**Kick-off: children's corner bookshelf with a height ruler**

Parents furnishing small bedrooms ask us for a bookshelf that uses a dead corner and also lets them measure the child. We plan to sell 1,500 a year, made in batches.

**Place and size**
- It stands on the floor in a 90-degree corner, taking no more than 470 mm of either wall and no more than 1,650 mm of height.
- Skirtings are up to 18 mm thick.
- Rooms are heated, at 30 to 65% relative humidity.
- Picture books 300 mm tall must stand upright on every tier.
- Toys on top must not roll off toward the walls.
- Empty mass is at most 26 kg, so that two adults can shift it easily.

**Loads**
- Each tier, and the top, carries 100 N of books or toys and sags no more than 2 mm.
- A child may lean on the free edge of any shelf with 250 N.
- Fixed to the walls as instructed, it must not tip when a child pulls outward at the top with 200 N.

**Height ruler**
- It covers at least 70 to 110 cm above the floor, is readable to 1 cm and is true within 5 mm.
- The child stands on the floor against it.

**Safety and looks**
- Edges that a child can touch have a radius of at least 2 mm.
- The finish meets EN 71-3.
- No fittings show from the front.

**Delivery**
- It travels flat. Two adults put it together with a hexagon key and a screwdriver, without glue.
- It must survive being taken apart and rebuilt three times.

**Cost**
- Aim for a factory cost of €130, packed, with fittings. Choice of processes and suppliers is open.

## Design

**What the corner has to carry**

Five loaded surfaces at 100 N make 500 N. The harder case is the child leaning with 250 N on a free edge, because a corner shelf has walls behind two sides only. The third case is the pull at the top. The mass limit and the humidity range shape almost everything else.

**Four tiers, and not the whole 470 mm**

I set a pitch of 350 mm with 20 mm boards, which leaves 330 mm clear on each tier. Five tiers at the minimum 300 mm would just fit: the top surface would lie at 1,640 mm, with 10 mm left for a rim. But the extra shelf, rails and height add about 3 kg, and that breaks the 26 kg limit. Filling the full 470 mm of wall fails the same way, since the boards alone would grow from 8.7 to about 11 kg. So each back unit stays within 400 mm overall, and the height is 1,480 mm.

**Solid wood, 20 mm thick**

The design holds about 35 dm³ of material. In MDF at 750 kg/m³ that is about 27 kg with fittings, which is too heavy. Beech at 700 kg/m³ for the working parts (26.5 dm³, 18.6 kg), pine for the panels (8.2 dm³, 4.1 kg) and about 0.7 kg of blocks and fittings come to about 23.5 kg. Beech at 25 mm would take it to 28 kg. All-beech panels would pass on mass, but the cost aim decides for pine there, because the panels carry nothing.

**Backs that don't grow with the weather**

I dry the timber to about 9% moisture. The rooms hold it between about 6 and 12%, so beech moves about 1.1% each way across the grain. A plain glued-up back 380 mm wide would change by 4 mm. In a frame only the stiles count: at most 120 mm of them, or 1.3 mm.

Each back therefore has two stiles, five rails and four floating panels. The rails' 6.8 mm tenons are glued 22 mm deep into the stiles. A panel's 6.5 mm tongue lies dry in a 7 mm groove, with 4 mm spare at each side. Pine 296 mm wide moves under 3 mm. Foam strips keep the panel centred, and a 3 mm shadow gap round its raised field hides the movement. Stiles and rails, rail ends included, are rounded by 3 mm before they are glued up, so a V 3 mm deep marks each joint.

At the corner a 60 mm stile laps a 40 mm one, so both backs show 40 mm of stile inside. Four screws join them from behind.

**Holding the free corner**

Boards fixed to the backs alone are the simplest layout. The line between their outermost dowels would then pass 226 mm inside a lean at 320 and 300 mm from the backs. A post under the round corner would cure that, but it would stand in the way of the books.

I put an upright 160 mm wide at the left of the front. It props the shelves and the top, keeps books in and gives the ruler its face. The same lean is now 152 mm outside the dowel line, and the worst point of the edge 175 mm. The section along that line is 384 mm long, so the stress is 250 × 175 / (384 × 20² / 6) = 1.7 MPa. The dowels near the corner, 228 mm behind the line, hold the shelf down with 250 × 175 / 228 = 190 N.

A lean at the shelf's right edge loads the right back's outer dowel most: 250 × 302 / 240 = 315 N. Over 8 × 11 mm that is 3.6 MPa.

**Joints that come apart**

Wood screws into board edges wear with each rebuild. Instead, M6 bolts pass through the rails into steel barrel nuts set into the boards from below, two to each rear edge. At 1.5 N m a bolt pulls about 1,250 N. A 20 mm washer over a slot has 314 − 108 = 206 mm² of contact, so it presses with 6.1 MPa, which beech bears. Dowels beside the bolts take the shear.

The boards' grain runs from the right back to the front, so the distance to the upright stays constant. Along the right back the boards do move: 240 mm × 1.1% = 2.6 mm between outer dowels. One bolt and one dowel of each rail sit in slots with 5 mm of travel each way. The same rail serves both backs, which saves a variant.

Cam fittings draw the boards and the upright together. Their seats are in undersides and in the upright's rear face.

**Base, rim and ruler**

The bottom board lies on a 20 mm plinth, whose front strip runs directly under the upright. The strip lies across the board's grain, so one of its two screws has a slot.

The backs rise 40 mm above the top board as a rim. Two notches in each leave 19 mm at their lowest, and a wall screw can be driven through the inner one.

The upright's ticks are measured from the floor, less the 40 mm of plinth and board beneath it. They run from 500 to 1,200 mm in 20 mm steps, so halving a step reads 1 cm.

**Against tipping**

Unfixed, the case tips forward at about 230 N × 0.22 m / 1.48 m = 34 N, so wall fixing is not optional. One strap runs along each wall toward the corner, so that each holds a pull along its own wall. A 200 N pull forward loads the left one with (200 × 1.48 − 230 × 0.22) / 1.43 = 172 N. Blocks 20 mm thick behind the top rails fill the gap over the skirting.

**Making it at 1,500 a year**

Batches of one or two hundred suit CNC routers and drill jigs, with no special tooling. Nearly everything is planed to 20 mm. Wide boards are edge-glued, and mouldings use stock round-over cutters. Groove and mortise share one 7 mm width. Everything is sprayed with clear water-based varnish, tinted on the pine. Bolts, washers, nuts, plugs, cams, dowels, screws, foam and straps are bought.

**Order of assembly**

The factory glues up each back round its dry panels, presses in the nuts, glues in their plugs, glues each dowel at one end and fits the plinth. At home, the upright lies on its face. The shelves, base and top go on and their cams are turned. Each back is then bolted on, the corner is screwed, and blocks and straps follow. Last, the case is strapped to the walls.

**Check against the brief**

- Wall length: met, 420 mm over the blocks. Height: met, 1,480 mm.
- Skirting: met, 20 mm of room.
- Humidity: met by calculation for panels and slots. The front plinth's 3 mm gap at the left back closes if the board shrinks 1.25%, so drying must be controlled.
- Book height: met, 330 mm on all four tiers.
- Toys on top: met, with at least 19 mm of rim.
- Mass: met, about 23.5 kg calculated.
- 100 N and 2 mm sag, 250 N lean, 200 N pull: the lean's 1.7 MPa is low beside the 7 MPa or so that beech bears across the grain. The sag at the free corner is still to be calculated, and the strap, its screws and the wall plug are to be checked for 172 N; all three to be tested.
- Ruler: range and 1 cm reading met; 5 mm accuracy to be measured on assembled units. There are no numerals, so the reader counts paired ticks up from 50 cm. The base stands 12 mm ahead of the upright, which keeps heels off it. Standing against it is therefore missed at the heels: the base must be set back, or the buyer must agree to the gap.
- 2 mm edges: met on all outer edges within a child's reach. Boards, upright, frames and plinth have 3 or 4 mm, and the panel fields have 2 mm, as 1.5 mm would miss the need by 0.5 mm. Sanding alone would not give the plinth and the frame edges round the panels their radius, so stiles, rails and plinth take extra router passes. The rims of the ticks, the window and the cam seats stand over steps of 1.5 mm at most, too shallow for a 2 mm radius, and are only sanded. They miss the need, and this stays open: ticks and window could be printed instead of cut, but for the cam seats we must ask the buyer.
- EN 71-3: to be tested.
- Hidden fittings: missed in part. A wall screw shows through each inner notch, and cams show from below. The nuts sit 4 mm deep and would show there too, so flush beech plugs are glued over them; only the bottom board's nuts, which nobody sees, go without. The screwdriver needs the notch, and caps over the cams would be small parts that a child could pull off: will the buyer accept the wall screws and cams in sight?
- Flat delivery, no glue at home: met. Two tools: met for the case itself, but the wall plugs also need a drill.
- Three rebuilds: to be tested. The cam bolts have only 11 mm of thread in wood, and two sit 14 mm from end grain. The dowels take the shear but not the pull, and the corner, block and strap screws also turn in bare wood. Their hold after three rebuilds must be worked out before release; if it falls short, threaded metal inserts are needed.
- €130: not costed. Pine panels, one main thickness, shared rails and stock fittings serve it.

design.py (build123d, millimetres) builds the pieces and their assembly, and ends with product, the parts list, where each made piece names the folder of its shop programs. Its other words: bodies: what moves as one, the first standing still; joins: how the copies of a body hold; order: each copy with the way it comes from, and how far; carries: the load of its use; yearly: how many are made in a year; spec: the ratings, loads, sizes and flows of such a product.

FILE: design.py
"""Children's corner bookshelf: two framed backs, five boards and an upright with a height ruler."""
from math import cos, radians, sin, tan

from build123d import *


# The whole. The origin is on the floor, in the inner corner of the two backs.
HEIGHT = 1480
T = 20  # frames, boards, plinth and upright
TIERS = 4
PITCH = 350
EDGE_R = 3
LEVELS = [T + T / 2 + k * PITCH for k in range(TIERS + 1)]  # mid-thickness of the boards
TIER_MIDS = [z + PITCH / 2 for z in LEVELS[:-1]]

# Back frames
STILE_W = 60
NARROW_W = STILE_W - T  # the wide corner stile laps the narrow one
STILE_R = 20
FIELD_W = 280  # between the stiles
BACK_MID = NARROW_W + FIELD_W / 2
RAIL_W = 60
RIM_TOP = HEIGHT - LEVELS[-1]  # top rail, above its bolt line
NOTCH_PITCH, NOTCH_DEPTH, NOTCH_FLARE = 130, 21, 15
NOTCH_ROOT_R, NOTCH_R = 14, 6
NOTCH_VEE = NOTCH_DEPTH - NOTCH_ROOT_R + NOTCH_ROOT_R / sin(radians(NOTCH_FLARE))  # depth at which its walls would meet
NOTCH_W = 2 * NOTCH_VEE * tan(radians(NOTCH_FLARE))
GROOVE_W, GROOVE_DEPTH = 7, 12
GROOVE_TOP = LEVELS[-1] + RAIL_W / 2  # the stiles' groove stops here
TENON_T, TENON_L, TENON_R = 6.8, 22, 3.5
TENON_W = RAIL_W - 2 * GROOVE_DEPTH
HAUNCH_L, HAUNCH_W, ROOT_W = 8, 48, 56
MORTISE_L, MORTISE_DEPTH = TENON_W + 0.5, TENON_L + 1  # its round ends hold the rounded tenon's height within 0.05

# Floating panels, glued up from pine strips; each is drawn as one solid
FIELD_H = PITCH - RAIL_W
SHADOW_GAP = 3
FIELD_R = 2
PANEL_T, TONGUE_T = 12, 6.5
SWELL_ROOM, END_ROOM = 4, 0.5  # in the grooves, across and along the grain
PANEL_W = FIELD_W + 2 * (GROOVE_DEPTH - SWELL_ROOM)
PANEL_H = FIELD_H + 2 * (GROOVE_DEPTH - END_ROOM)
RAISED_W, RAISED_H = FIELD_W - 2 * SHADOW_GAP, FIELD_H - 2 * SHADOW_GAP
SPACER_W, SPACER_L = 6, 50  # square foam strips in the stiles' grooves centre each panel
SPACER_T = SWELL_ROOM + 0.3  # as fitted: the panel's tongue squeezes the strip by a third

# Boards glued up from beech strips, grain along y; each is drawn as one solid
BOARD_X, BOARD_Y, FRONT_R = 365, 375, 100
END_R, END_OVERRUN = 12, 5  # the edge curls in toward the right back, on a corner that lies so far behind its face
BEAD_T, STEP, MOULD_R = 10, 8, 4
UPRIGHT_FRONT = BOARD_Y - STEP - MOULD_R
SHELF_X, SHELF_Y = 362, UPRIGHT_FRONT - T

# Plinth
PLINTH_INSET = 2
PLINTH_W = 40
PLINTH_R = FRONT_R - PLINTH_INSET
PLINTH_GAP = 3  # the shadow line at the left back is room for the bottom board to shrink
ARC_CENTRE = Vector(BOARD_X - FRONT_R, FRONT_R - BOARD_Y)
FRONT_PLINTH_ENDS = (PLINTH_GAP, BOARD_X - FRONT_R)  # from the left back
SIDE_PLINTH_ENDS = (0, BOARD_Y - FRONT_R)  # from the right back
PLINTH_MID = PLINTH_INSET + PLINTH_W / 2  # screw line, from the board's edge
FRONT_PLINTH_SCREWS, SIDE_PLINTH_SCREWS = (104, 240), (50, 225)
CORNER_PLINTH_ANGLE = 25  # a screw to each side of its middle

# Ruler upright; heights are from the floor, which is the scale's zero
UPRIGHT_W = 160
UPRIGHT_FOOT = LEVELS[0] + T / 2
UPRIGHT_L = TIERS * PITCH - T
UPRIGHT_MID = UPRIGHT_FRONT - T / 2
SCALE_FROM, SCALE_TO, SCALE_MAJOR, SCALE_MINOR = 500, 1200, 100, 20
SCALE_W, TICK_L, MAJOR_W, MINOR_W = 68, 14, 2.4, 1.6
WINDOW_SILL, WINDOW_W, WINDOW_H, LOWER_PANE_H, WINDOW_BAR = 1255, 68, 95, 40, 9
TICK_DEPTH = 0.5
PANE_DEPTH, PANE_R = 1.5, 1
UPRIGHT_DOWELS = (-48, 48)  # into each board, to either side of a cam

# Knock-down fittings, placed from the middle of a rail: the left pair in round holes, which locate the back, the right pair in slots
BOLTS, DOWELS = (-88, 88), (-120, 120)
SLOT_TRAVEL = 10  # lets the boards swell or shrink by 1.7 % along the right back and the front plinth
BOLT_L, BOLT_HOLE, BOLT_DEPTH = 60, 7, 50  # M6 connector bolt, tightened to 1.5 N m
WASHER_D, WASHER_T = 20, 1.5  # M6 penny washer
HEAD_BORE, HEAD_DEPTH = WASHER_D + 1, 4
NUT_L, NUT_HOLE, NUT_SETBACK = 12, 9.8, 35  # M6 barrel nut 10 x 12, lined up and pressed in at the factory
NUT_DEPTH = T / 2 + NUT_L / 2
PLUG_D, PLUG_L = NUT_HOLE - 0.1, (T - NUT_L) / 2 - 0.5  # hides a nut, flush with the underside
DOWEL_L, DOWEL_HOLE = 30, 8.1  # 8 x 30 dowel
DOWEL_IN_FACE, DOWEL_IN_EDGE = 12, 20  # hole depths
DOWEL_SHIFT = (DOWEL_IN_EDGE - DOWEL_IN_FACE) / 2

# A 15 mm cam fitting with a 34 mm bolt draws each board and the upright together
CAM_D, CAM_H, CAM_AXIS, CAM_SETBACK = 15, 13.5, 9.5, 34
CAM_DEPTH = T / 2 - CAM_AXIS + CAM_H + 0.5
CAM_TURN = 90  # clockwise from open until it grips
CAM_THREAD_D, CAM_THREAD_L, CAM_PILOT = 6.2, 11, 5
CAM_PILOT_DEPTH = CAM_THREAD_L + 1

# 4 mm countersunk wood screws
SCREW_HOLE, SCREW_HEAD, PILOT = 4.5, 8, 2.8
SCREW_L, STRAP_SCREW_L = 35, 20
HEAD_SUNK = 0.5  # keeps the heads off the floor and the walls
SINK_D = SCREW_HEAD + 2 * HEAD_SUNK
SINK_DEPTH = (SINK_D - SCREW_HOLE) / 2
PILOT_DEPTH = SCREW_L - T + 1

# Behind each top rail, placed from the middle of its bolt line: a block that fills the gap over the room's skirting (left off
# where there is none), and an anti-tip strap that runs nearly level toward the corner, to a wall screw behind the inner notch
BLOCK_L, BLOCK_W, BLOCK_DROP = 140, 30, 10
BLOCK_SCREWS = (-40, 40)
STRAP_L, STRAP_W, STRAP_T, STRAP_EYE_T = 150, 16, 1.5, 5
STRAP_RISE, WALL_SCREW_DROP = radians(7), 11  # the screw lies so far under the rim
STRAP_X, STRAP_Y = STRAP_L * cos(STRAP_RISE) - NOTCH_PITCH / 2, RIM_TOP - WALL_SCREW_DROP - STRAP_L * sin(STRAP_RISE)
TOP_RAIL_PILOTS = [(x, -BLOCK_DROP) for x in BLOCK_SCREWS] + [(side * STRAP_X, STRAP_Y) for side in (-1, 1)]  # the rail suits either back

FROM_CORNER = (Align.MIN, Align.MIN)
UPPER, LOWER = Plane.XY.offset(T / 2), Plane(origin=(0, 0, -T / 2), x_dir=(1, 0, 0), z_dir=(0, 0, -1))

# Places of the boards' fittings: x, y and the way into the board
BOLT_SPOTS = [(BACK_MID + b, 0, (0, -1, 0)) for b in BOLTS] + [(0, -BACK_MID + b, (1, 0, 0)) for b in BOLTS]
DOWEL_SPOTS = [(BACK_MID + d, 0, (0, -1, 0)) for d in DOWELS] + [(0, -BACK_MID + d, (1, 0, 0)) for d in DOWELS]
SHELF_DOWEL_SPOTS = [(UPRIGHT_W / 2 + d, -SHELF_Y, (0, 1, 0)) for d in UPRIGHT_DOWELS]
NUT_SPOTS = [(x + way[0] * NUT_SETBACK, y + way[1] * NUT_SETBACK) for x, y, way in BOLT_SPOTS]
SHELF_CAM_SPOT = (UPRIGHT_W / 2, CAM_SETBACK - SHELF_Y)
END_DOWEL_SPOTS = [(UPRIGHT_W / 2 + d, -UPRIGHT_MID) for d in UPRIGHT_DOWELS]
END_CAM_BOLT_SPOT = (UPRIGHT_W / 2, -UPRIGHT_MID)
UPRIGHT_ENDS = [(UPRIGHT_FOOT, 1), (UPRIGHT_FOOT + UPRIGHT_L, -1)]  # height, and the way into the upright
CORNER_PLINTH_SCREWS = [Vector(0, PLINTH_MID - FRONT_R).rotate(Axis.Z, side * CORNER_PLINTH_ANGLE) for side in (-1, 1)]
PLINTH_SPOTS = ([(x, PLINTH_MID - BOARD_Y) for x in FRONT_PLINTH_SCREWS]
                + [(BOARD_X - PLINTH_MID, -y) for y in SIDE_PLINTH_SCREWS]
                + [tuple(ARC_CENTRE + p.rotate(Axis.Z, 45))[:2] for p in CORNER_PLINTH_SCREWS])


def bore(at, way, d, depth):
    """A flat-bottomed hole in the part being built."""
    with Locations(Plane(origin=at, z_dir=way)):
        Cylinder(d / 2, depth, align=(Align.CENTER, Align.CENTER, Align.MIN), mode=Mode.SUBTRACT)


def screw_holes(plane, spots):
    """Countersunk clearance holes in the part being built."""
    with Locations(plane), Locations(*spots):
        CounterSinkHole(SCREW_HOLE / 2, SINK_D / 2, counter_sink_angle=90)


def on_faces(edges):
    """The edges that lie in the two broad faces."""
    return edges.filter_by(lambda e: abs(abs(e.center().Z) - T / 2) < 1e-3)


def stile(width, corner_r=0):
    """x is the height above the floor; the grooved edge lies at y = 0."""
    with BuildPart() as part:
        with BuildSketch() as outline:
            Rectangle(HEIGHT, width, align=FROM_CORNER)
            if corner_r:
                fillet(outline.vertices().sort_by_distance((HEIGHT, width))[0], corner_r)
        extrude(amount=T / 2, both=True)
        # all but the foot and a corner stile's hidden edge; on both faces, as the outer stile serves either back
        fillet(on_faces(part.edges()).filter_by(lambda e: e.center().X > 1 and (corner_r or e.center().Y < width - 1)), EDGE_R)
        with BuildSketch(Plane.XZ):  # panel groove, open at the foot
            SlotCenterToCenter(2 * GROOVE_TOP, GROOVE_W)
        extrude(amount=-GROOVE_DEPTH, mode=Mode.SUBTRACT)
        with BuildSketch(Plane.XZ):  # mortises
            with Locations(*[(z, 0) for z in LEVELS]):
                SlotOverall(MORTISE_L, GROOVE_W)
        extrude(amount=-MORTISE_DEPTH, mode=Mode.SUBTRACT)
    return part.part


def make_outer_stile():
    return stile(STILE_W, STILE_R)


def make_wide_stile():
    with BuildPart() as part:
        add(stile(STILE_W))
        screw_holes(UPPER, [(z, STILE_W - T / 2) for z in TIER_MIDS])
    return part.part


def make_narrow_stile():
    with BuildPart() as part:
        add(stile(NARROW_W))
        for z in TIER_MIDS:
            bore((z, NARROW_W, 0), (0, -1, 0), PILOT, PILOT_DEPTH)
    return part.part


def rail_outline(top, notched):
    with BuildSketch() as outline:
        with Locations((0, -RAIL_W / 2)):
            Rectangle(FIELD_W, RAIL_W / 2 + top, align=(Align.CENTER, Align.MIN))
        if notched:
            with Locations((0, top)), GridLocations(NOTCH_PITCH, 0, 2, 1):
                Polygon((-NOTCH_W / 2, 0), (0, -NOTCH_VEE), (NOTCH_W / 2, 0), align=None, mode=Mode.SUBTRACT)
            fillet(outline.vertices().group_by(Axis.Y)[1], NOTCH_ROOT_R)
            fillet(outline.vertices().group_by(Axis.Y)[-1].sort_by(Axis.X)[1:-1], NOTCH_R)
    return outline.sketch


def tenons():
    """A rail's two haunched tenons; rounded edges fill the mortises' ends, and rounded tips lead them in."""
    with BuildPart() as part:
        with BuildSketch() as outline:
            Rectangle(FIELD_W + 2 * TENON_L, TENON_W)
            for length, width in ((FIELD_W + 2 * HAUNCH_L, HAUNCH_W), (FIELD_W, ROOT_W)):
                Rectangle(length, width)
                fillet(outline.vertices().sort_by_distance((0, 0, 0))[:4], TENON_R)
        extrude(amount=TENON_T / 2, both=True)
        fillet(part.edges().filter_by(Plane.XY).filter_by(lambda e: abs(e.center().X) > FIELD_W / 2 + HAUNCH_L - 1), EDGE_R)
    return part.part


def rail(grooves, top=RAIL_W / 2, notched=False):
    """The origin is the middle of the bolt line; y is up and +z faces the room."""
    with BuildPart() as part:
        extrude(rail_outline(top, notched), amount=T / 2, both=True)
        fillet(on_faces(part.edges()).filter_by(lambda e: e.center().Z > 0 or (notched and e.center().Y > RAIL_W / 4)), EDGE_R)  # the room's side, and the rim's rear
        add(tenons())
        with Locations(*[(0, side * RAIL_W / 2) for side in grooves]):
            Box(FIELD_W + 2 * TENON_L, 2 * GROOVE_DEPTH, GROOVE_W, mode=Mode.SUBTRACT)
        for face, (fixed, sliding), width, depth in ((LOWER, BOLTS, HEAD_BORE, HEAD_DEPTH), (LOWER, BOLTS, BOLT_HOLE, T), (UPPER, DOWELS, DOWEL_HOLE, DOWEL_IN_FACE)):
            with BuildSketch(face):
                with Locations((fixed, 0)):
                    Circle(width / 2)
                with Locations((sliding, 0)):
                    SlotCenterToCenter(SLOT_TRAVEL, width)
            extrude(amount=-depth, mode=Mode.SUBTRACT)
    return part.part


def make_bottom_rail():
    return rail(grooves=[1])


def make_middle_rail():
    return rail(grooves=[-1, 1])


def make_top_rail():
    with BuildPart() as part:
        add(rail(grooves=[-1], top=RIM_TOP, notched=True))
        for spot in TOP_RAIL_PILOTS:
            bore((*spot, -T / 2), (0, 0, 1), PILOT, PILOT_DEPTH)
    return part.part


def make_panel():
    """z = 0 is the middle of the tongue; the raised field faces the room."""
    with BuildPart() as part:
        Box(PANEL_W, PANEL_H, TONGUE_T)
        with BuildSketch(Plane.XY.offset(TONGUE_T / 2)):
            Rectangle(RAISED_W, RAISED_H)
        extrude(amount=PANEL_T - TONGUE_T)
        fillet(part.edges().group_by(Axis.Z)[-1], FIELD_R)
    return part.part


def board_outline(width, depth, radius):
    """The rear corner is the origin, and the front corner is round; the overrun is cut off once the edges are rounded."""
    with BuildSketch() as outline:
        with Locations((0, END_OVERRUN)):
            Rectangle(width, depth + END_OVERRUN, align=(Align.MIN, Align.MAX))
        fillet(outline.vertices().sort_by_distance((width, -depth))[0], radius)
        fillet(outline.vertices().sort_by_distance((width, 0))[0], END_R)
    return outline.sketch


def front_edges(part, *heights):
    return part.edges().filter_by(lambda e: e.center().X > 1 and any(abs(e.center().Z - z) < 1e-3 for z in heights))


def fitting_holes(dowel_spots=DOWEL_SPOTS):
    """Edge holes for bolts and dowels, and the nuts' holes in the underside."""
    for x, y, way in BOLT_SPOTS:
        bore((x, y, 0), way, BOLT_HOLE, BOLT_DEPTH)
    for x, y, way in dowel_spots:
        bore((x, y, 0), way, DOWEL_HOLE, DOWEL_IN_EDGE)
    for spot in NUT_SPOTS:
        bore((*spot, -T / 2), (0, 0, 1), NUT_HOLE, NUT_DEPTH)


def cam_holes(at, way):
    """The edge hole for a cam's bolt, and the cam's seat in the lower face."""
    bore(at, way, DOWEL_HOLE, CAM_SETBACK)
    bore(Vector(at) + Vector(way) * CAM_SETBACK - Vector(0, 0, T / 2), (0, 0, 1), CAM_D, CAM_DEPTH)


def make_shelf():
    with BuildPart() as part:
        extrude(board_outline(SHELF_X, SHELF_Y, FRONT_R), amount=T / 2, both=True)
        fillet(front_edges(part, -T / 2, T / 2), EDGE_R)
        split(bisect_by=Plane.XZ)
        fitting_holes(DOWEL_SPOTS + SHELF_DOWEL_SPOTS)
        cam_holes((UPRIGHT_W / 2, -SHELF_Y, 0), (0, 1, 0))
    return part.part


def moulded_board(side):
    """A bead on the outer face (side +1: above) and a rounded step toward the upright."""
    ledge = side * (T / 2 - BEAD_T)
    with BuildPart() as part:
        extrude(Pos(Z=ledge) * board_outline(BOARD_X, BOARD_Y, FRONT_R), amount=side * BEAD_T)
        fillet(front_edges(part, ledge, side * T / 2), MOULD_R)
        with BuildPart() as step:
            extrude(Pos(Z=ledge) * board_outline(BOARD_X - STEP, BOARD_Y - STEP, FRONT_R - STEP), amount=-side * (T - BEAD_T))
            fillet(front_edges(step, -side * T / 2), MOULD_R)
        split(bisect_by=Plane.XZ)
        fitting_holes()
        for spot in END_DOWEL_SPOTS:
            bore((*spot, -side * T / 2), (0, 0, side), DOWEL_HOLE, DOWEL_IN_FACE)
        bore((*END_CAM_BOLT_SPOT, -side * T / 2), (0, 0, side), CAM_PILOT, CAM_PILOT_DEPTH)
    return part.part


def make_top_board():
    return moulded_board(1)


def make_bottom_board():
    with BuildPart() as part:
        add(moulded_board(-1))
        for spot in PLINTH_SPOTS:
            bore((*spot, -T / 2), (0, 0, 1), PILOT, PILOT_DEPTH)
    return part.part


def plinth_strip(start, end):
    with BuildPart() as part:
        with Locations(((start + end) / 2, 0, 0)):
            Box(end - start, PLINTH_W, T)
    return part.part


def make_front_plinth():
    """It lies across the bottom board's grain: one screw fixes it by the corner, the other sits in a slot."""
    with BuildPart() as part:
        add(plinth_strip(*FRONT_PLINTH_ENDS))
        fillet(part.edges().group_by(Axis.Y)[0].sort_by(Axis.X)[:-1], EDGE_R)  # the front face, but not where it meets the corner plinth
        screw_holes(LOWER, [(FRONT_PLINTH_SCREWS[-1], 0)])
        for width, depth, taper in ((SINK_D, SINK_DEPTH, 45), (SCREW_HOLE, T, 0)):
            with BuildSketch(LOWER):
                with Locations((FRONT_PLINTH_SCREWS[0], 0)):
                    SlotCenterToCenter(SLOT_TRAVEL, width)
            extrude(amount=-depth, taper=taper, mode=Mode.SUBTRACT)
    return part.part


def make_side_plinth():
    with BuildPart() as part:
        add(plinth_strip(*SIDE_PLINTH_ENDS))
        fillet(part.edges().filter_by(Axis.X).group_by(Axis.Y)[-1], EDGE_R)
        screw_holes(LOWER, [(x, 0) for x in SIDE_PLINTH_SCREWS])
    return part.part


def make_corner_plinth():
    """A quarter ring about the origin; the grain runs along its chord."""
    with BuildPart() as part:
        with BuildSketch():
            Circle(PLINTH_R)
            Circle(PLINTH_R - PLINTH_W, mode=Mode.SUBTRACT)
            Rectangle(PLINTH_R, PLINTH_R, rotation=-135, align=FROM_CORNER, mode=Mode.INTERSECT)
        extrude(amount=T / 2, both=True)
        fillet(on_faces(part.edges()).group_by(Axis.Y)[0], EDGE_R)  # the outer arcs
        screw_holes(LOWER, [(p.X, -p.Y) for p in CORNER_PLINTH_SCREWS])
    return part.part


def window_panes():
    """Four panes under a round arch, with x the height above the floor."""
    with BuildSketch() as panes:
        with Locations((WINDOW_SILL, 0)):
            Rectangle(WINDOW_H - WINDOW_W / 2, WINDOW_W, align=(Align.MIN, Align.CENTER))
            with Locations((WINDOW_H - WINDOW_W / 2, 0)):
                Circle(WINDOW_W / 2)
            Rectangle(WINDOW_H, WINDOW_BAR, align=(Align.MIN, Align.CENTER), mode=Mode.SUBTRACT)
            with Locations((LOWER_PANE_H + WINDOW_BAR / 2, 0)):
                Rectangle(WINDOW_BAR, WINDOW_W, mode=Mode.SUBTRACT)
        fillet(panes.vertices().filter_by(lambda v: abs(v.X - (WINDOW_SILL + WINDOW_H - WINDOW_W / 2)) > 1), PANE_R)
    return panes.sketch


def make_upright():
    """x is the height above the floor; the ruler is on +z."""
    with BuildPart() as part:
        with Locations((UPRIGHT_FOOT, 0, 0)):
            Box(UPRIGHT_L, UPRIGHT_W, T, align=(Align.MIN, Align.CENTER, Align.CENTER))
        fillet(part.edges().filter_by(Axis.X), EDGE_R)
        with BuildSketch(UPPER):
            for z in range(SCALE_FROM, SCALE_TO + 1, SCALE_MINOR):
                major = z % SCALE_MAJOR == 0
                with Locations((z, 0)), GridLocations(0, SCALE_W - TICK_L, 1, 2 if major else 1):
                    SlotOverall(TICK_L, MAJOR_W if major else MINOR_W, rotation=90)
        extrude(amount=-TICK_DEPTH, mode=Mode.SUBTRACT)
        extrude(UPPER * window_panes(), amount=PANE_DEPTH, dir=(0, 0, -1), mode=Mode.SUBTRACT)
        for z in LEVELS[1:-1]:
            bore((z, 0, -T / 2), (0, 0, 1), CAM_PILOT, CAM_PILOT_DEPTH)
            for y in UPRIGHT_DOWELS:
                bore((z, y, -T / 2), (0, 0, 1), DOWEL_HOLE, DOWEL_IN_FACE)
        for end, way in UPRIGHT_ENDS:
            cam_holes((end, 0, 0), (way, 0, 0))
            for y in UPRIGHT_DOWELS:
                bore((end, y, 0), (way, 0, 0), DOWEL_HOLE, DOWEL_IN_EDGE)
    return part.part


def make_skirting_block():
    with BuildPart() as part:
        Box(BLOCK_L, BLOCK_W, T)
        screw_holes(LOWER, [(x, 0) for x in BLOCK_SCREWS])
    return part.part


def make_panel_spacer():
    """Bought: a self-adhesive foam strip, drawn squeezed and a little into the panel's tongue."""
    with BuildPart() as part:
        Box(SPACER_L, SPACER_T, SPACER_W)
    return part.part


def make_wall_strap():
    """Bought: a nylon anti-tip strap, drawn taut as fitted. One eye lies on the rail at z = 0, the other on the wall at z = T."""
    low, high = (STRAP_EYE_T - STRAP_T) / 2, T - (STRAP_EYE_T + STRAP_T) / 2
    band = [(0, low), (STRAP_W, low), (STRAP_L - STRAP_W, high), (STRAP_L, high)]
    with BuildPart() as part:
        with BuildSketch(Plane.XZ):
            Polygon(*band, *[(x, z + STRAP_T) for x, z in band[::-1]], align=None)
        extrude(amount=STRAP_W / 2, both=True)
        with Locations((0, 0, 0), (STRAP_L, 0, T - STRAP_EYE_T)):
            Cylinder(STRAP_W / 2, STRAP_EYE_T, align=(Align.CENTER, Align.CENTER, Align.MIN))
        screw_holes(Plane.XY.offset(STRAP_EYE_T), [(0, 0)])
        screw_holes(Plane(origin=(STRAP_L, 0, T - STRAP_EYE_T), z_dir=(0, 0, -1)), [(0, 0)])  # the wall screw is driven from the room, through the notch
    return part.part

def make_bolt():
    """Bought: furniture connector bolt M6, 4 mm hexagon socket."""
    d, shank, thread, head, head_h, key, socket = 6, 5.3, 30, 14.5, 2, 4, 2.6
    with BuildPart() as part:
        Cylinder(head / 2, head_h, align=(Align.CENTER, Align.CENTER, Align.MIN))
        chamfer(part.edges().sort_by(Axis.Z)[-1], 0.9, 1.6)
        Cylinder(shank / 2, BOLT_L - thread, align=(Align.CENTER, Align.CENTER, Align.MAX))
        with Locations((0, 0, -BOLT_L)):
            Cylinder(d / 2, thread, align=(Align.CENTER, Align.CENTER, Align.MIN))
        chamfer(part.edges().sort_by(Axis.Z)[0], 0.6)
        with BuildSketch(Plane.XY.offset(head_h)):
            RegularPolygon(key / 2, 6, major_radius=False)
        extrude(amount=-socket, mode=Mode.SUBTRACT)
    return part.part


def make_washer():
    """Bought: penny washer M6."""
    hole = 6.4
    with BuildPart() as part:
        Cylinder(WASHER_D / 2, WASHER_T, align=(Align.CENTER, Align.CENTER, Align.MIN))
        Hole(hole / 2)
    return part.part

def make_cam():
    """Bought: cabinet cam fitting; the driver's face is at z = 0 and the mouth looks along +x."""
    mouth, neck, track_r, offset, arc, roof, slot = 7.4, 4.6, 5, 1.1, 200, 3, 7.5
    with BuildPart() as part:
        Cylinder(CAM_D / 2, CAM_H, align=(Align.CENTER, Align.CENTER, Align.MAX))
        bore((offset, 0, -roof), (0, 0, -1), 2 * track_r, CAM_H)  # the off-centre track draws the bolt's head in
        with BuildSketch(Plane.XZ):
            with Locations((CAM_D / 2, -CAM_AXIS)):
                Rectangle(2 * track_r, neck)
        revolve(axis=Axis.Z, revolution_arc=arc, mode=Mode.SUBTRACT)
        with BuildSketch(Plane.YZ):
            SlotCenterPoint((0, -CAM_H), (0, -CAM_AXIS), mouth)
        extrude(amount=CAM_D, mode=Mode.SUBTRACT)
        for angle in (0, 90):  # cross recess
            Box(slot, 1.3, 4.4, rotation=(0, 0, angle), mode=Mode.SUBTRACT)
    return part.part


def make_cam_bolt():
    """Bought: cam connector bolt with a wood thread; its collar seats at z = 0."""
    collar, shank, neck, head, collar_h, neck_from, neck_to, top = 3.75, 3, 2, 3.4, 1.5, 25.9, 29.9, 32.4
    with BuildPart() as part:
        with BuildSketch(Plane.XZ):
            Polygon((0, -CAM_THREAD_L), (CAM_THREAD_D / 2, -CAM_THREAD_L), (CAM_THREAD_D / 2, 0), (collar, 0), (collar, collar_h), (shank, collar_h),
                    (shank, neck_from - 1), (neck, neck_from), (neck, neck_to), (head, neck_to + 0.5), (head, top), (0, top), align=None)
        revolve(axis=Axis.Z)
        chamfer(part.edges().group_by(Axis.Z)[-1], 0.8)
        with Locations((0, 0, top)):
            for angle in (0, 90):  # cross recess
                Box(4, 1, 3.6, rotation=(0, 0, angle), mode=Mode.SUBTRACT)
    return part.part


def make_barrel_nut():
    """Bought: cross dowel M6; the slotted end is at z = 0 and the thread runs along x."""
    d, thread, slot = 10, 6, 1.5
    with BuildPart() as part:
        Cylinder(d / 2, NUT_L, align=(Align.CENTER, Align.CENTER, Align.MAX))
        chamfer(part.edges().filter_by(GeomType.CIRCLE), 0.5)
        bore((-d, 0, -NUT_L / 2), (1, 0, 0), thread, 2 * d)
        Box(2 * d, slot, 2 * slot, mode=Mode.SUBTRACT)
    return part.part


def make_nut_plug():
    """Bought: beech plug, drawn as sanded flush; its visible face is at z = 0."""
    with BuildPart() as part:
        Cylinder(PLUG_D / 2, PLUG_L, align=(Align.CENTER, Align.CENTER, Align.MAX))
    return part.part


def make_dowel():
    """Bought: fluted beech dowel."""
    d, flutes, flute_r = 8, 16, 0.4
    with BuildPart() as part:
        Cylinder(d / 2, DOWEL_L)
        chamfer(part.edges().filter_by(GeomType.CIRCLE), 1)
        with PolarLocations(d / 2, flutes, start_angle=180 / flutes):
            Cylinder(flute_r, DOWEL_L, mode=Mode.SUBTRACT)
    return part.part


def make_screw(length):
    """Bought: 4 mm countersunk wood screw, its head's face at z = 0."""
    r, point = 2, 4.8
    with BuildPart() as part:
        with BuildSketch(Plane.XZ):
            Polygon((0, 0), (0, -length), (0.15, -length), (r, point - length), (r, r - SCREW_HEAD / 2), (SCREW_HEAD / 2, 0), align=None)
        revolve(axis=Axis.Z)
        for angle in (0, 90):  # cross recess
            Box(2 * r, 1, 3, rotation=(0, 0, angle), mode=Mode.SUBTRACT)
    return part.part


def place(at, z_dir, x_dir=None):
    return Plane(origin=at, x_dir=x_dir, z_dir=z_dir).location


# Each cam, from the floor up: the joint's middle, the way its bolt points and the way its face looks
CAM_JOINTS = [(Vector(*END_CAM_BOLT_SPOT, UPRIGHT_FOOT), Vector(0, 0, 1), Vector(0, 1, 0)),
              *[(Vector(UPRIGHT_W / 2, -SHELF_Y, z), Vector(0, 1, 0), Vector(0, 0, -1)) for z in LEVELS[1:-1]],
              (Vector(*END_CAM_BOLT_SPOT, UPRIGHT_FOOT + UPRIGHT_L), Vector(0, 0, -1), Vector(0, 1, 0))]

if __name__ == "__main__":
    # Each back's own frame: x to the right as seen from the room, y up, z toward the room
    right_back = place((BACK_MID, T / 2, 0), (0, -1, 0), (1, 0, 0))
    left_back = place((-T / 2, -BACK_MID, 0), (1, 0, 0), (0, 1, 0))
    backs = [right_back, left_back]
    at_left = place((-FIELD_W / 2, 0, 0), (0, 0, 1), (0, 1, 0))
    at_right = place((FIELD_W / 2, 0, 0), (0, 0, -1), (0, 1, 0))
    stile_places = [right_back * at_left, right_back * at_right, left_back * at_right, left_back * at_left]
    UP, DOWN = (0, 0, 1), (0, 0, -1)
    bolt_seats = [back * place((x, z, HEAD_DEPTH - T / 2), DOWN) for back in backs for x in BOLTS for z in LEVELS]
    block_places = [back * Pos(0, LEVELS[-1] - BLOCK_DROP, -T) for back in backs]
    strap_places = [back * place((side * STRAP_X, LEVELS[-1] + STRAP_Y, -T / 2), DOWN, (-side * cos(STRAP_RISE), sin(STRAP_RISE), 0)) for back, side in zip(backs, (1, -1))]

    outer_stile, top_rail, middle_rail, bottom_rail = make_outer_stile(), make_top_rail(), make_middle_rail(), make_bottom_rail()
    panel, shelf, block, strap = make_panel(), make_shelf(), make_skirting_block(), make_wall_strap()
    bolt, nut, plug, dowel, spacer = make_bolt(), make_barrel_nut(), make_nut_plug(), make_dowel(), make_panel_spacer()
    washer, cam, cam_bolt, screw, strap_screw = make_washer(), make_cam(), make_cam_bolt(), make_screw(SCREW_L), make_screw(STRAP_SCREW_L)
    sunk = Pos(Z=-HEAD_SUNK)

    assembly = Compound(children=[
        stile_places[0] * make_narrow_stile(),  # Narrow corner stile-1
        stile_places[2] * make_wide_stile(),  # Wide corner stile-1
        stile_places[1] * outer_stile,  # Outer stile-1
        stile_places[3] * outer_stile,  # Outer stile-2
        *[back * Pos(0, LEVELS[0]) * bottom_rail for back in backs],  # Bottom rail
        *[back * Pos(0, z) * middle_rail for back in backs for z in LEVELS[1:-1]],  # Middle rail
        *[back * Pos(0, LEVELS[-1]) * top_rail for back in backs],  # Top rail
        *[back * Pos(0, z) * panel for back in backs for z in TIER_MIDS],  # Panel
        *[stile_at * Pos(z, GROOVE_DEPTH - SPACER_T / 2) * spacer for stile_at in stile_places for z in TIER_MIDS],  # Panel spacer
        *[block_at * block for block_at in block_places],  # Skirting block
        Pos(Z=LEVELS[0]) * make_bottom_board(),  # Bottom board-1
        *[Pos(Z=z) * shelf for z in LEVELS[1:-1]],  # Shelf
        Pos(Z=LEVELS[-1]) * make_top_board(),  # Top board-1
        place((UPRIGHT_W / 2, -UPRIGHT_MID, 0), (0, -1, 0), UP) * make_upright(),  # Ruler upright-1
        Pos(0, PLINTH_MID - BOARD_Y, T / 2) * make_front_plinth(),  # Front plinth-1
        Location((BOARD_X - PLINTH_MID, 0, T / 2), (0, 0, -90)) * make_side_plinth(),  # Side plinth-1
        Location((ARC_CENTRE.X, ARC_CENTRE.Y, T / 2), (0, 0, 45)) * make_corner_plinth(),  # Corner plinth-1
        *[seat * washer for seat in bolt_seats],  # Washer
        *[seat * Pos(Z=WASHER_T) * bolt for seat in bolt_seats],  # Bolt
        *[place((*spot, z - NUT_L / 2), DOWN, way) * nut for z in LEVELS for spot, (_, _, way) in zip(NUT_SPOTS, BOLT_SPOTS)],  # Barrel nut
        *[place((*spot, z - T / 2), DOWN) * plug for z in LEVELS[1:] for spot in NUT_SPOTS],  # Nut plug
        *[place((x, y, z), way) * Pos(Z=DOWEL_SHIFT) * dowel for z in LEVELS for x, y, way in DOWEL_SPOTS],  # Dowel
        *[place((x, y, z), way) * Pos(Z=DOWEL_SHIFT) * dowel for z in LEVELS[1:-1] for x, y, way in SHELF_DOWEL_SPOTS],  # Dowel
        *[Pos(*spot, end + way * DOWEL_SHIFT) * dowel for end, way in UPRIGHT_ENDS for spot in END_DOWEL_SPOTS],  # Dowel
        *[place(at, way) * cam_bolt for at, way, _ in CAM_JOINTS],  # Cam bolt
        *[place(at + way * CAM_SETBACK + face * CAM_AXIS, face, -way) * Rot(Z=-CAM_TURN) * cam for at, way, face in CAM_JOINTS],  # Cam
        *[place((-T, T / 2, z), (-1, 0, 0)) * sunk * screw for z in TIER_MIDS],  # Corner screw
        *[place((*spot, 0), DOWN) * sunk * screw for spot in PLINTH_SPOTS],  # Plinth screw
        *[block_at * LOWER.location * Pos(X=x) * sunk * screw for block_at in block_places for x in BLOCK_SCREWS],  # Block screw
        *[strap_at * strap for strap_at in strap_places],  # Wall strap
        *[strap_at * Pos(Z=STRAP_EYE_T) * sunk * strap_screw for strap_at in strap_places],  # Strap screw
    ])


def copies(name, count, first=1):
    return [f"{name}-{n}" for n in range(first, first + count)]


def put(names, way, travel):
    return {"put": names, "from": way, "travel": travel}


def rails_of(back):
    return [f"Bottom rail-{back}", *copies("Middle rail", 3, 3 * back - 2), f"Top rail-{back}"]


def back_groups(back, name, outward):
    """The glue-up of one back, from its corner stile outward."""
    spacers = copies("Panel spacer", 8, 8 * back - 7)
    return [{"group": f"{name} stile", "steps": [{"put": [f"Outer stile-{back}"]}, put(spacers[4:], [-v for v in outward], 20)]},
            {"group": f"{name} back", "steps": [{"put": [CORNER_STILES[back]]},
                                                put(spacers[:4], outward, 20),
                                                put(rails_of(back), outward, 30),
                                                put(copies("Panel", 4, 4 * back - 3), outward, 340),
                                                put([f"@{name} stile"], outward, 30)]}]


def board_steps(n):
    """Nuts and dowels of the nth board from the floor, fitted at the factory."""
    return [{"put": [BOARDS[n]]},
            put(copies("Barrel nut", 4, 4 * n + 1), [0, 0, -1], 25),
            *([put(copies("Nut plug", 4, 4 * n - 3), [0, 0, -1], 10)] if n else []),  # nobody sees the bottom board's nuts
            put(copies("Dowel", 2, 4 * n + 1), [0, 1, 0], 25),
            put(copies("Dowel", 2, 4 * n + 3), [-1, 0, 0], 25)]


def cam_step(n):
    """The nth board's cam drops over its bolt's head and is turned tight."""
    at, way, face = CAM_JOINTS[n]
    return put([f"Cam-{n + 1}"], list(face), 20) | {"turn": {"at": list(at + way * CAM_SETBACK), "axis": list(face), "angle": CAM_TURN}}


def back_steps(back, name, rear):
    """One back goes onto the boards' dowels and is bolted."""
    return [put([f"@{name} back"], rear, 30), *[put(copies(piece, 10, 10 * back - 9), rear, 65) for piece in ("Washer", "Bolt")]]


BOARDS = ["Bottom board-1", *copies("Shelf", 3), "Top board-1"]
CORNER_STILES = {1: "Narrow corner stile-1", 2: "Wide corner stile-1"}
STILES = [CORNER_STILES[1], "Outer stile-1", CORNER_STILES[2], "Outer stile-2"]
BEECH = ["Outer stile", "Wide corner stile", "Narrow corner stile", "Top rail", "Middle rail", "Bottom rail", "Shelf",
         "Top board", "Bottom board", "Ruler upright", "Front plinth", "Side plinth", "Corner plinth"]
WOODS = {**dict.fromkeys(BEECH, "beech"), "Panel": "pine", "Skirting block": "pine"}
SCREWS = {"Corner screw": SCREW_L, "Plinth screw": SCREW_L, "Block screw": SCREW_L, "Strap screw": STRAP_SCREW_L}

product = {
    "name": "Children's corner bookshelf with height ruler",
    "yearly": 1500,
    "pieces": {
        **{name: {"folder": name.lower().replace(" ", "_"), "material": wood, "finish": "beech"} for name, wood in WOODS.items()},  # the pine's varnish is tinted to match the beech
        **{name: {"bought": f"WOOD 4x{length}"} for name, length in SCREWS.items()},
        "Bolt": {"bought": "furniture connector bolt M6 x 60, 4 mm hex socket, zinc steel", "material": "zinc steel", "finish": "zinc steel", "grams": 12.4,
                 "threads": [{"male": True, "d": 6, "pitch": 1, "from": [0, 0, -BOLT_L], "to": [0, 0, -BOLT_L / 2]}]},
        "Washer": {"bought": "large or penny washer M6, 20 x 1.5, zinc steel", "material": "mild steel", "finish": "zinc steel", "grams": 3.3},
        "Cam": {"bought": "cabinet cam fitting 15 x 13.5, board 19, for bolt 24 or 34, zinc", "material": "zinc", "finish": "zinc", "grams": 8.1},
        "Cam bolt": {"bought": "cam connector bolt 34, wood thread, 5 mm hole, for 15 mm cam", "material": "zinc steel", "finish": "zinc steel", "grams": 8.7,
                     "threads": [{"male": True, "d": CAM_THREAD_D, "pitch": -2.2, "from": [0, 0, -CAM_THREAD_L], "to": [0, 0, 0]}]},
        "Barrel nut": {"bought": "cross dowel barrel nut M6, 10 x 12, slotted, steel", "material": "mild steel S235", "finish": "zinc steel", "grams": 5.6,
                       "threads": [{"male": False, "d": 6, "pitch": 1, "from": [-5, 0, -NUT_L / 2], "to": [5, 0, -NUT_L / 2]}]},
        "Nut plug": {"bought": "wood plug 10 mm, beech, face grain", "material": "beech", "finish": "beech", "grams": 0.2},
        "Dowel": {"bought": "wood dowel 8 x 30, beech, fluted", "material": "beech", "finish": "beech", "grams": 1},
        "Panel spacer": {"bought": "self-adhesive foam rubber panel spacer strip 6 x 6 x 50", "material": "foam", "finish": "black rubber", "grams": 0.3},
        "Wall strap": {"bought": "furniture anti-tip strap 16 x 150, two screw eyes, nylon", "material": "PA6", "finish": "white plastic", "grams": 6},  # sold with a wall screw and plug, which lie in the wall and are left out
    },
    "bodies": {"bookshelf": []},
    "joins": [
        *[[r, s, "glue"] for back, corner in CORNER_STILES.items() for r in rails_of(back) for s in (corner, f"Outer stile-{back}")],  # on the tenons only
        *[[d, board, "glue"] for n, board in enumerate(BOARDS) for d in copies("Dowel", 4, 4 * n + 1)],  # each dowel is glued at one end only
        *[[d, board, "glue"] for n, board in enumerate(BOARDS[1:-1]) for d in copies("Dowel", 2, 21 + 2 * n)],
        *[[d, "Ruler upright-1", "glue"] for d in copies("Dowel", 4, 27)],
        *[[nut, board, "press"] for n, board in enumerate(BOARDS) for nut in copies("Barrel nut", 4, 4 * n + 1)],
        *[[plug, board, "glue"] for n, board in enumerate(BOARDS[1:]) for plug in copies("Nut plug", 4, 4 * n + 1)],
        *[[spacer, piece, "glue"] for n, piece in enumerate(STILES) for spacer in copies("Panel spacer", 4, 4 * n + 1)],  # their own adhesive
        ["Side plinth-1", "Bottom board-1", "glue"],
    ],
    "order": [
        *back_groups(1, "right", [1, 0, 0]),
        *back_groups(2, "left", [0, -1, 0]),
        {"group": "base", "steps": [*board_steps(0), *[put([f"{name} plinth-1"], [0, 0, -1], 30) for name in ("Side", "Corner", "Front")],
                                    put(copies("Plinth screw", 6), [0, 0, -1], 40), put(["Cam bolt-1"], [0, 0, 1], 15)]},
        *[{"group": f"shelf {n}", "steps": [*board_steps(n), put(copies("Dowel", 2, 19 + 2 * n), [0, -1, 0], 25)]} for n in (1, 2, 3)],
        {"group": "top", "steps": [*board_steps(TIERS), put(["Cam bolt-5"], [0, 0, -1], 15)]},
        {"put": ["Ruler upright-1"]},
        put(copies("Dowel", 2, 27), [0, 0, -1], 25),
        put(copies("Dowel", 2, 29), [0, 0, 1], 25),
        put(copies("Cam bolt", 3, 2), [0, 1, 0], 15),
        *[step for n in (1, 2, 3) for step in (put([f"@shelf {n}"], [0, 1, 0], 40), cam_step(n))],
        put(["@base"], [0, 0, -1], 40),
        cam_step(0),
        put(["@top"], [0, 0, 1], 40),
        cam_step(TIERS),
        *back_steps(1, "right", [0, 1, 0]),
        *back_steps(2, "left", [-1, 0, 0]),
        put(copies("Corner screw", 4), [-1, 0, 0], 40),
        *[put(names, rear, 40) for back, rear in ((1, [0, 1, 0]), (2, [-1, 0, 0]))
          for names in ([f"Skirting block-{back}"], copies("Block screw", 2, 2 * back - 1), [f"Wall strap-{back}"], [f"Strap screw-{back}"])],
    ],
    "carries": [{"on": [board], "newtons": 100} for board in BOARDS],
    "spec": {"size": [420, 420, HEIGHT],
             "loads": [{"on": "Shelf-2", "newtons": 250, "way": [0, 0, -1], "at": [320, -300, LEVELS[2] + T / 2]}]},  # a child leans on the free corner
}
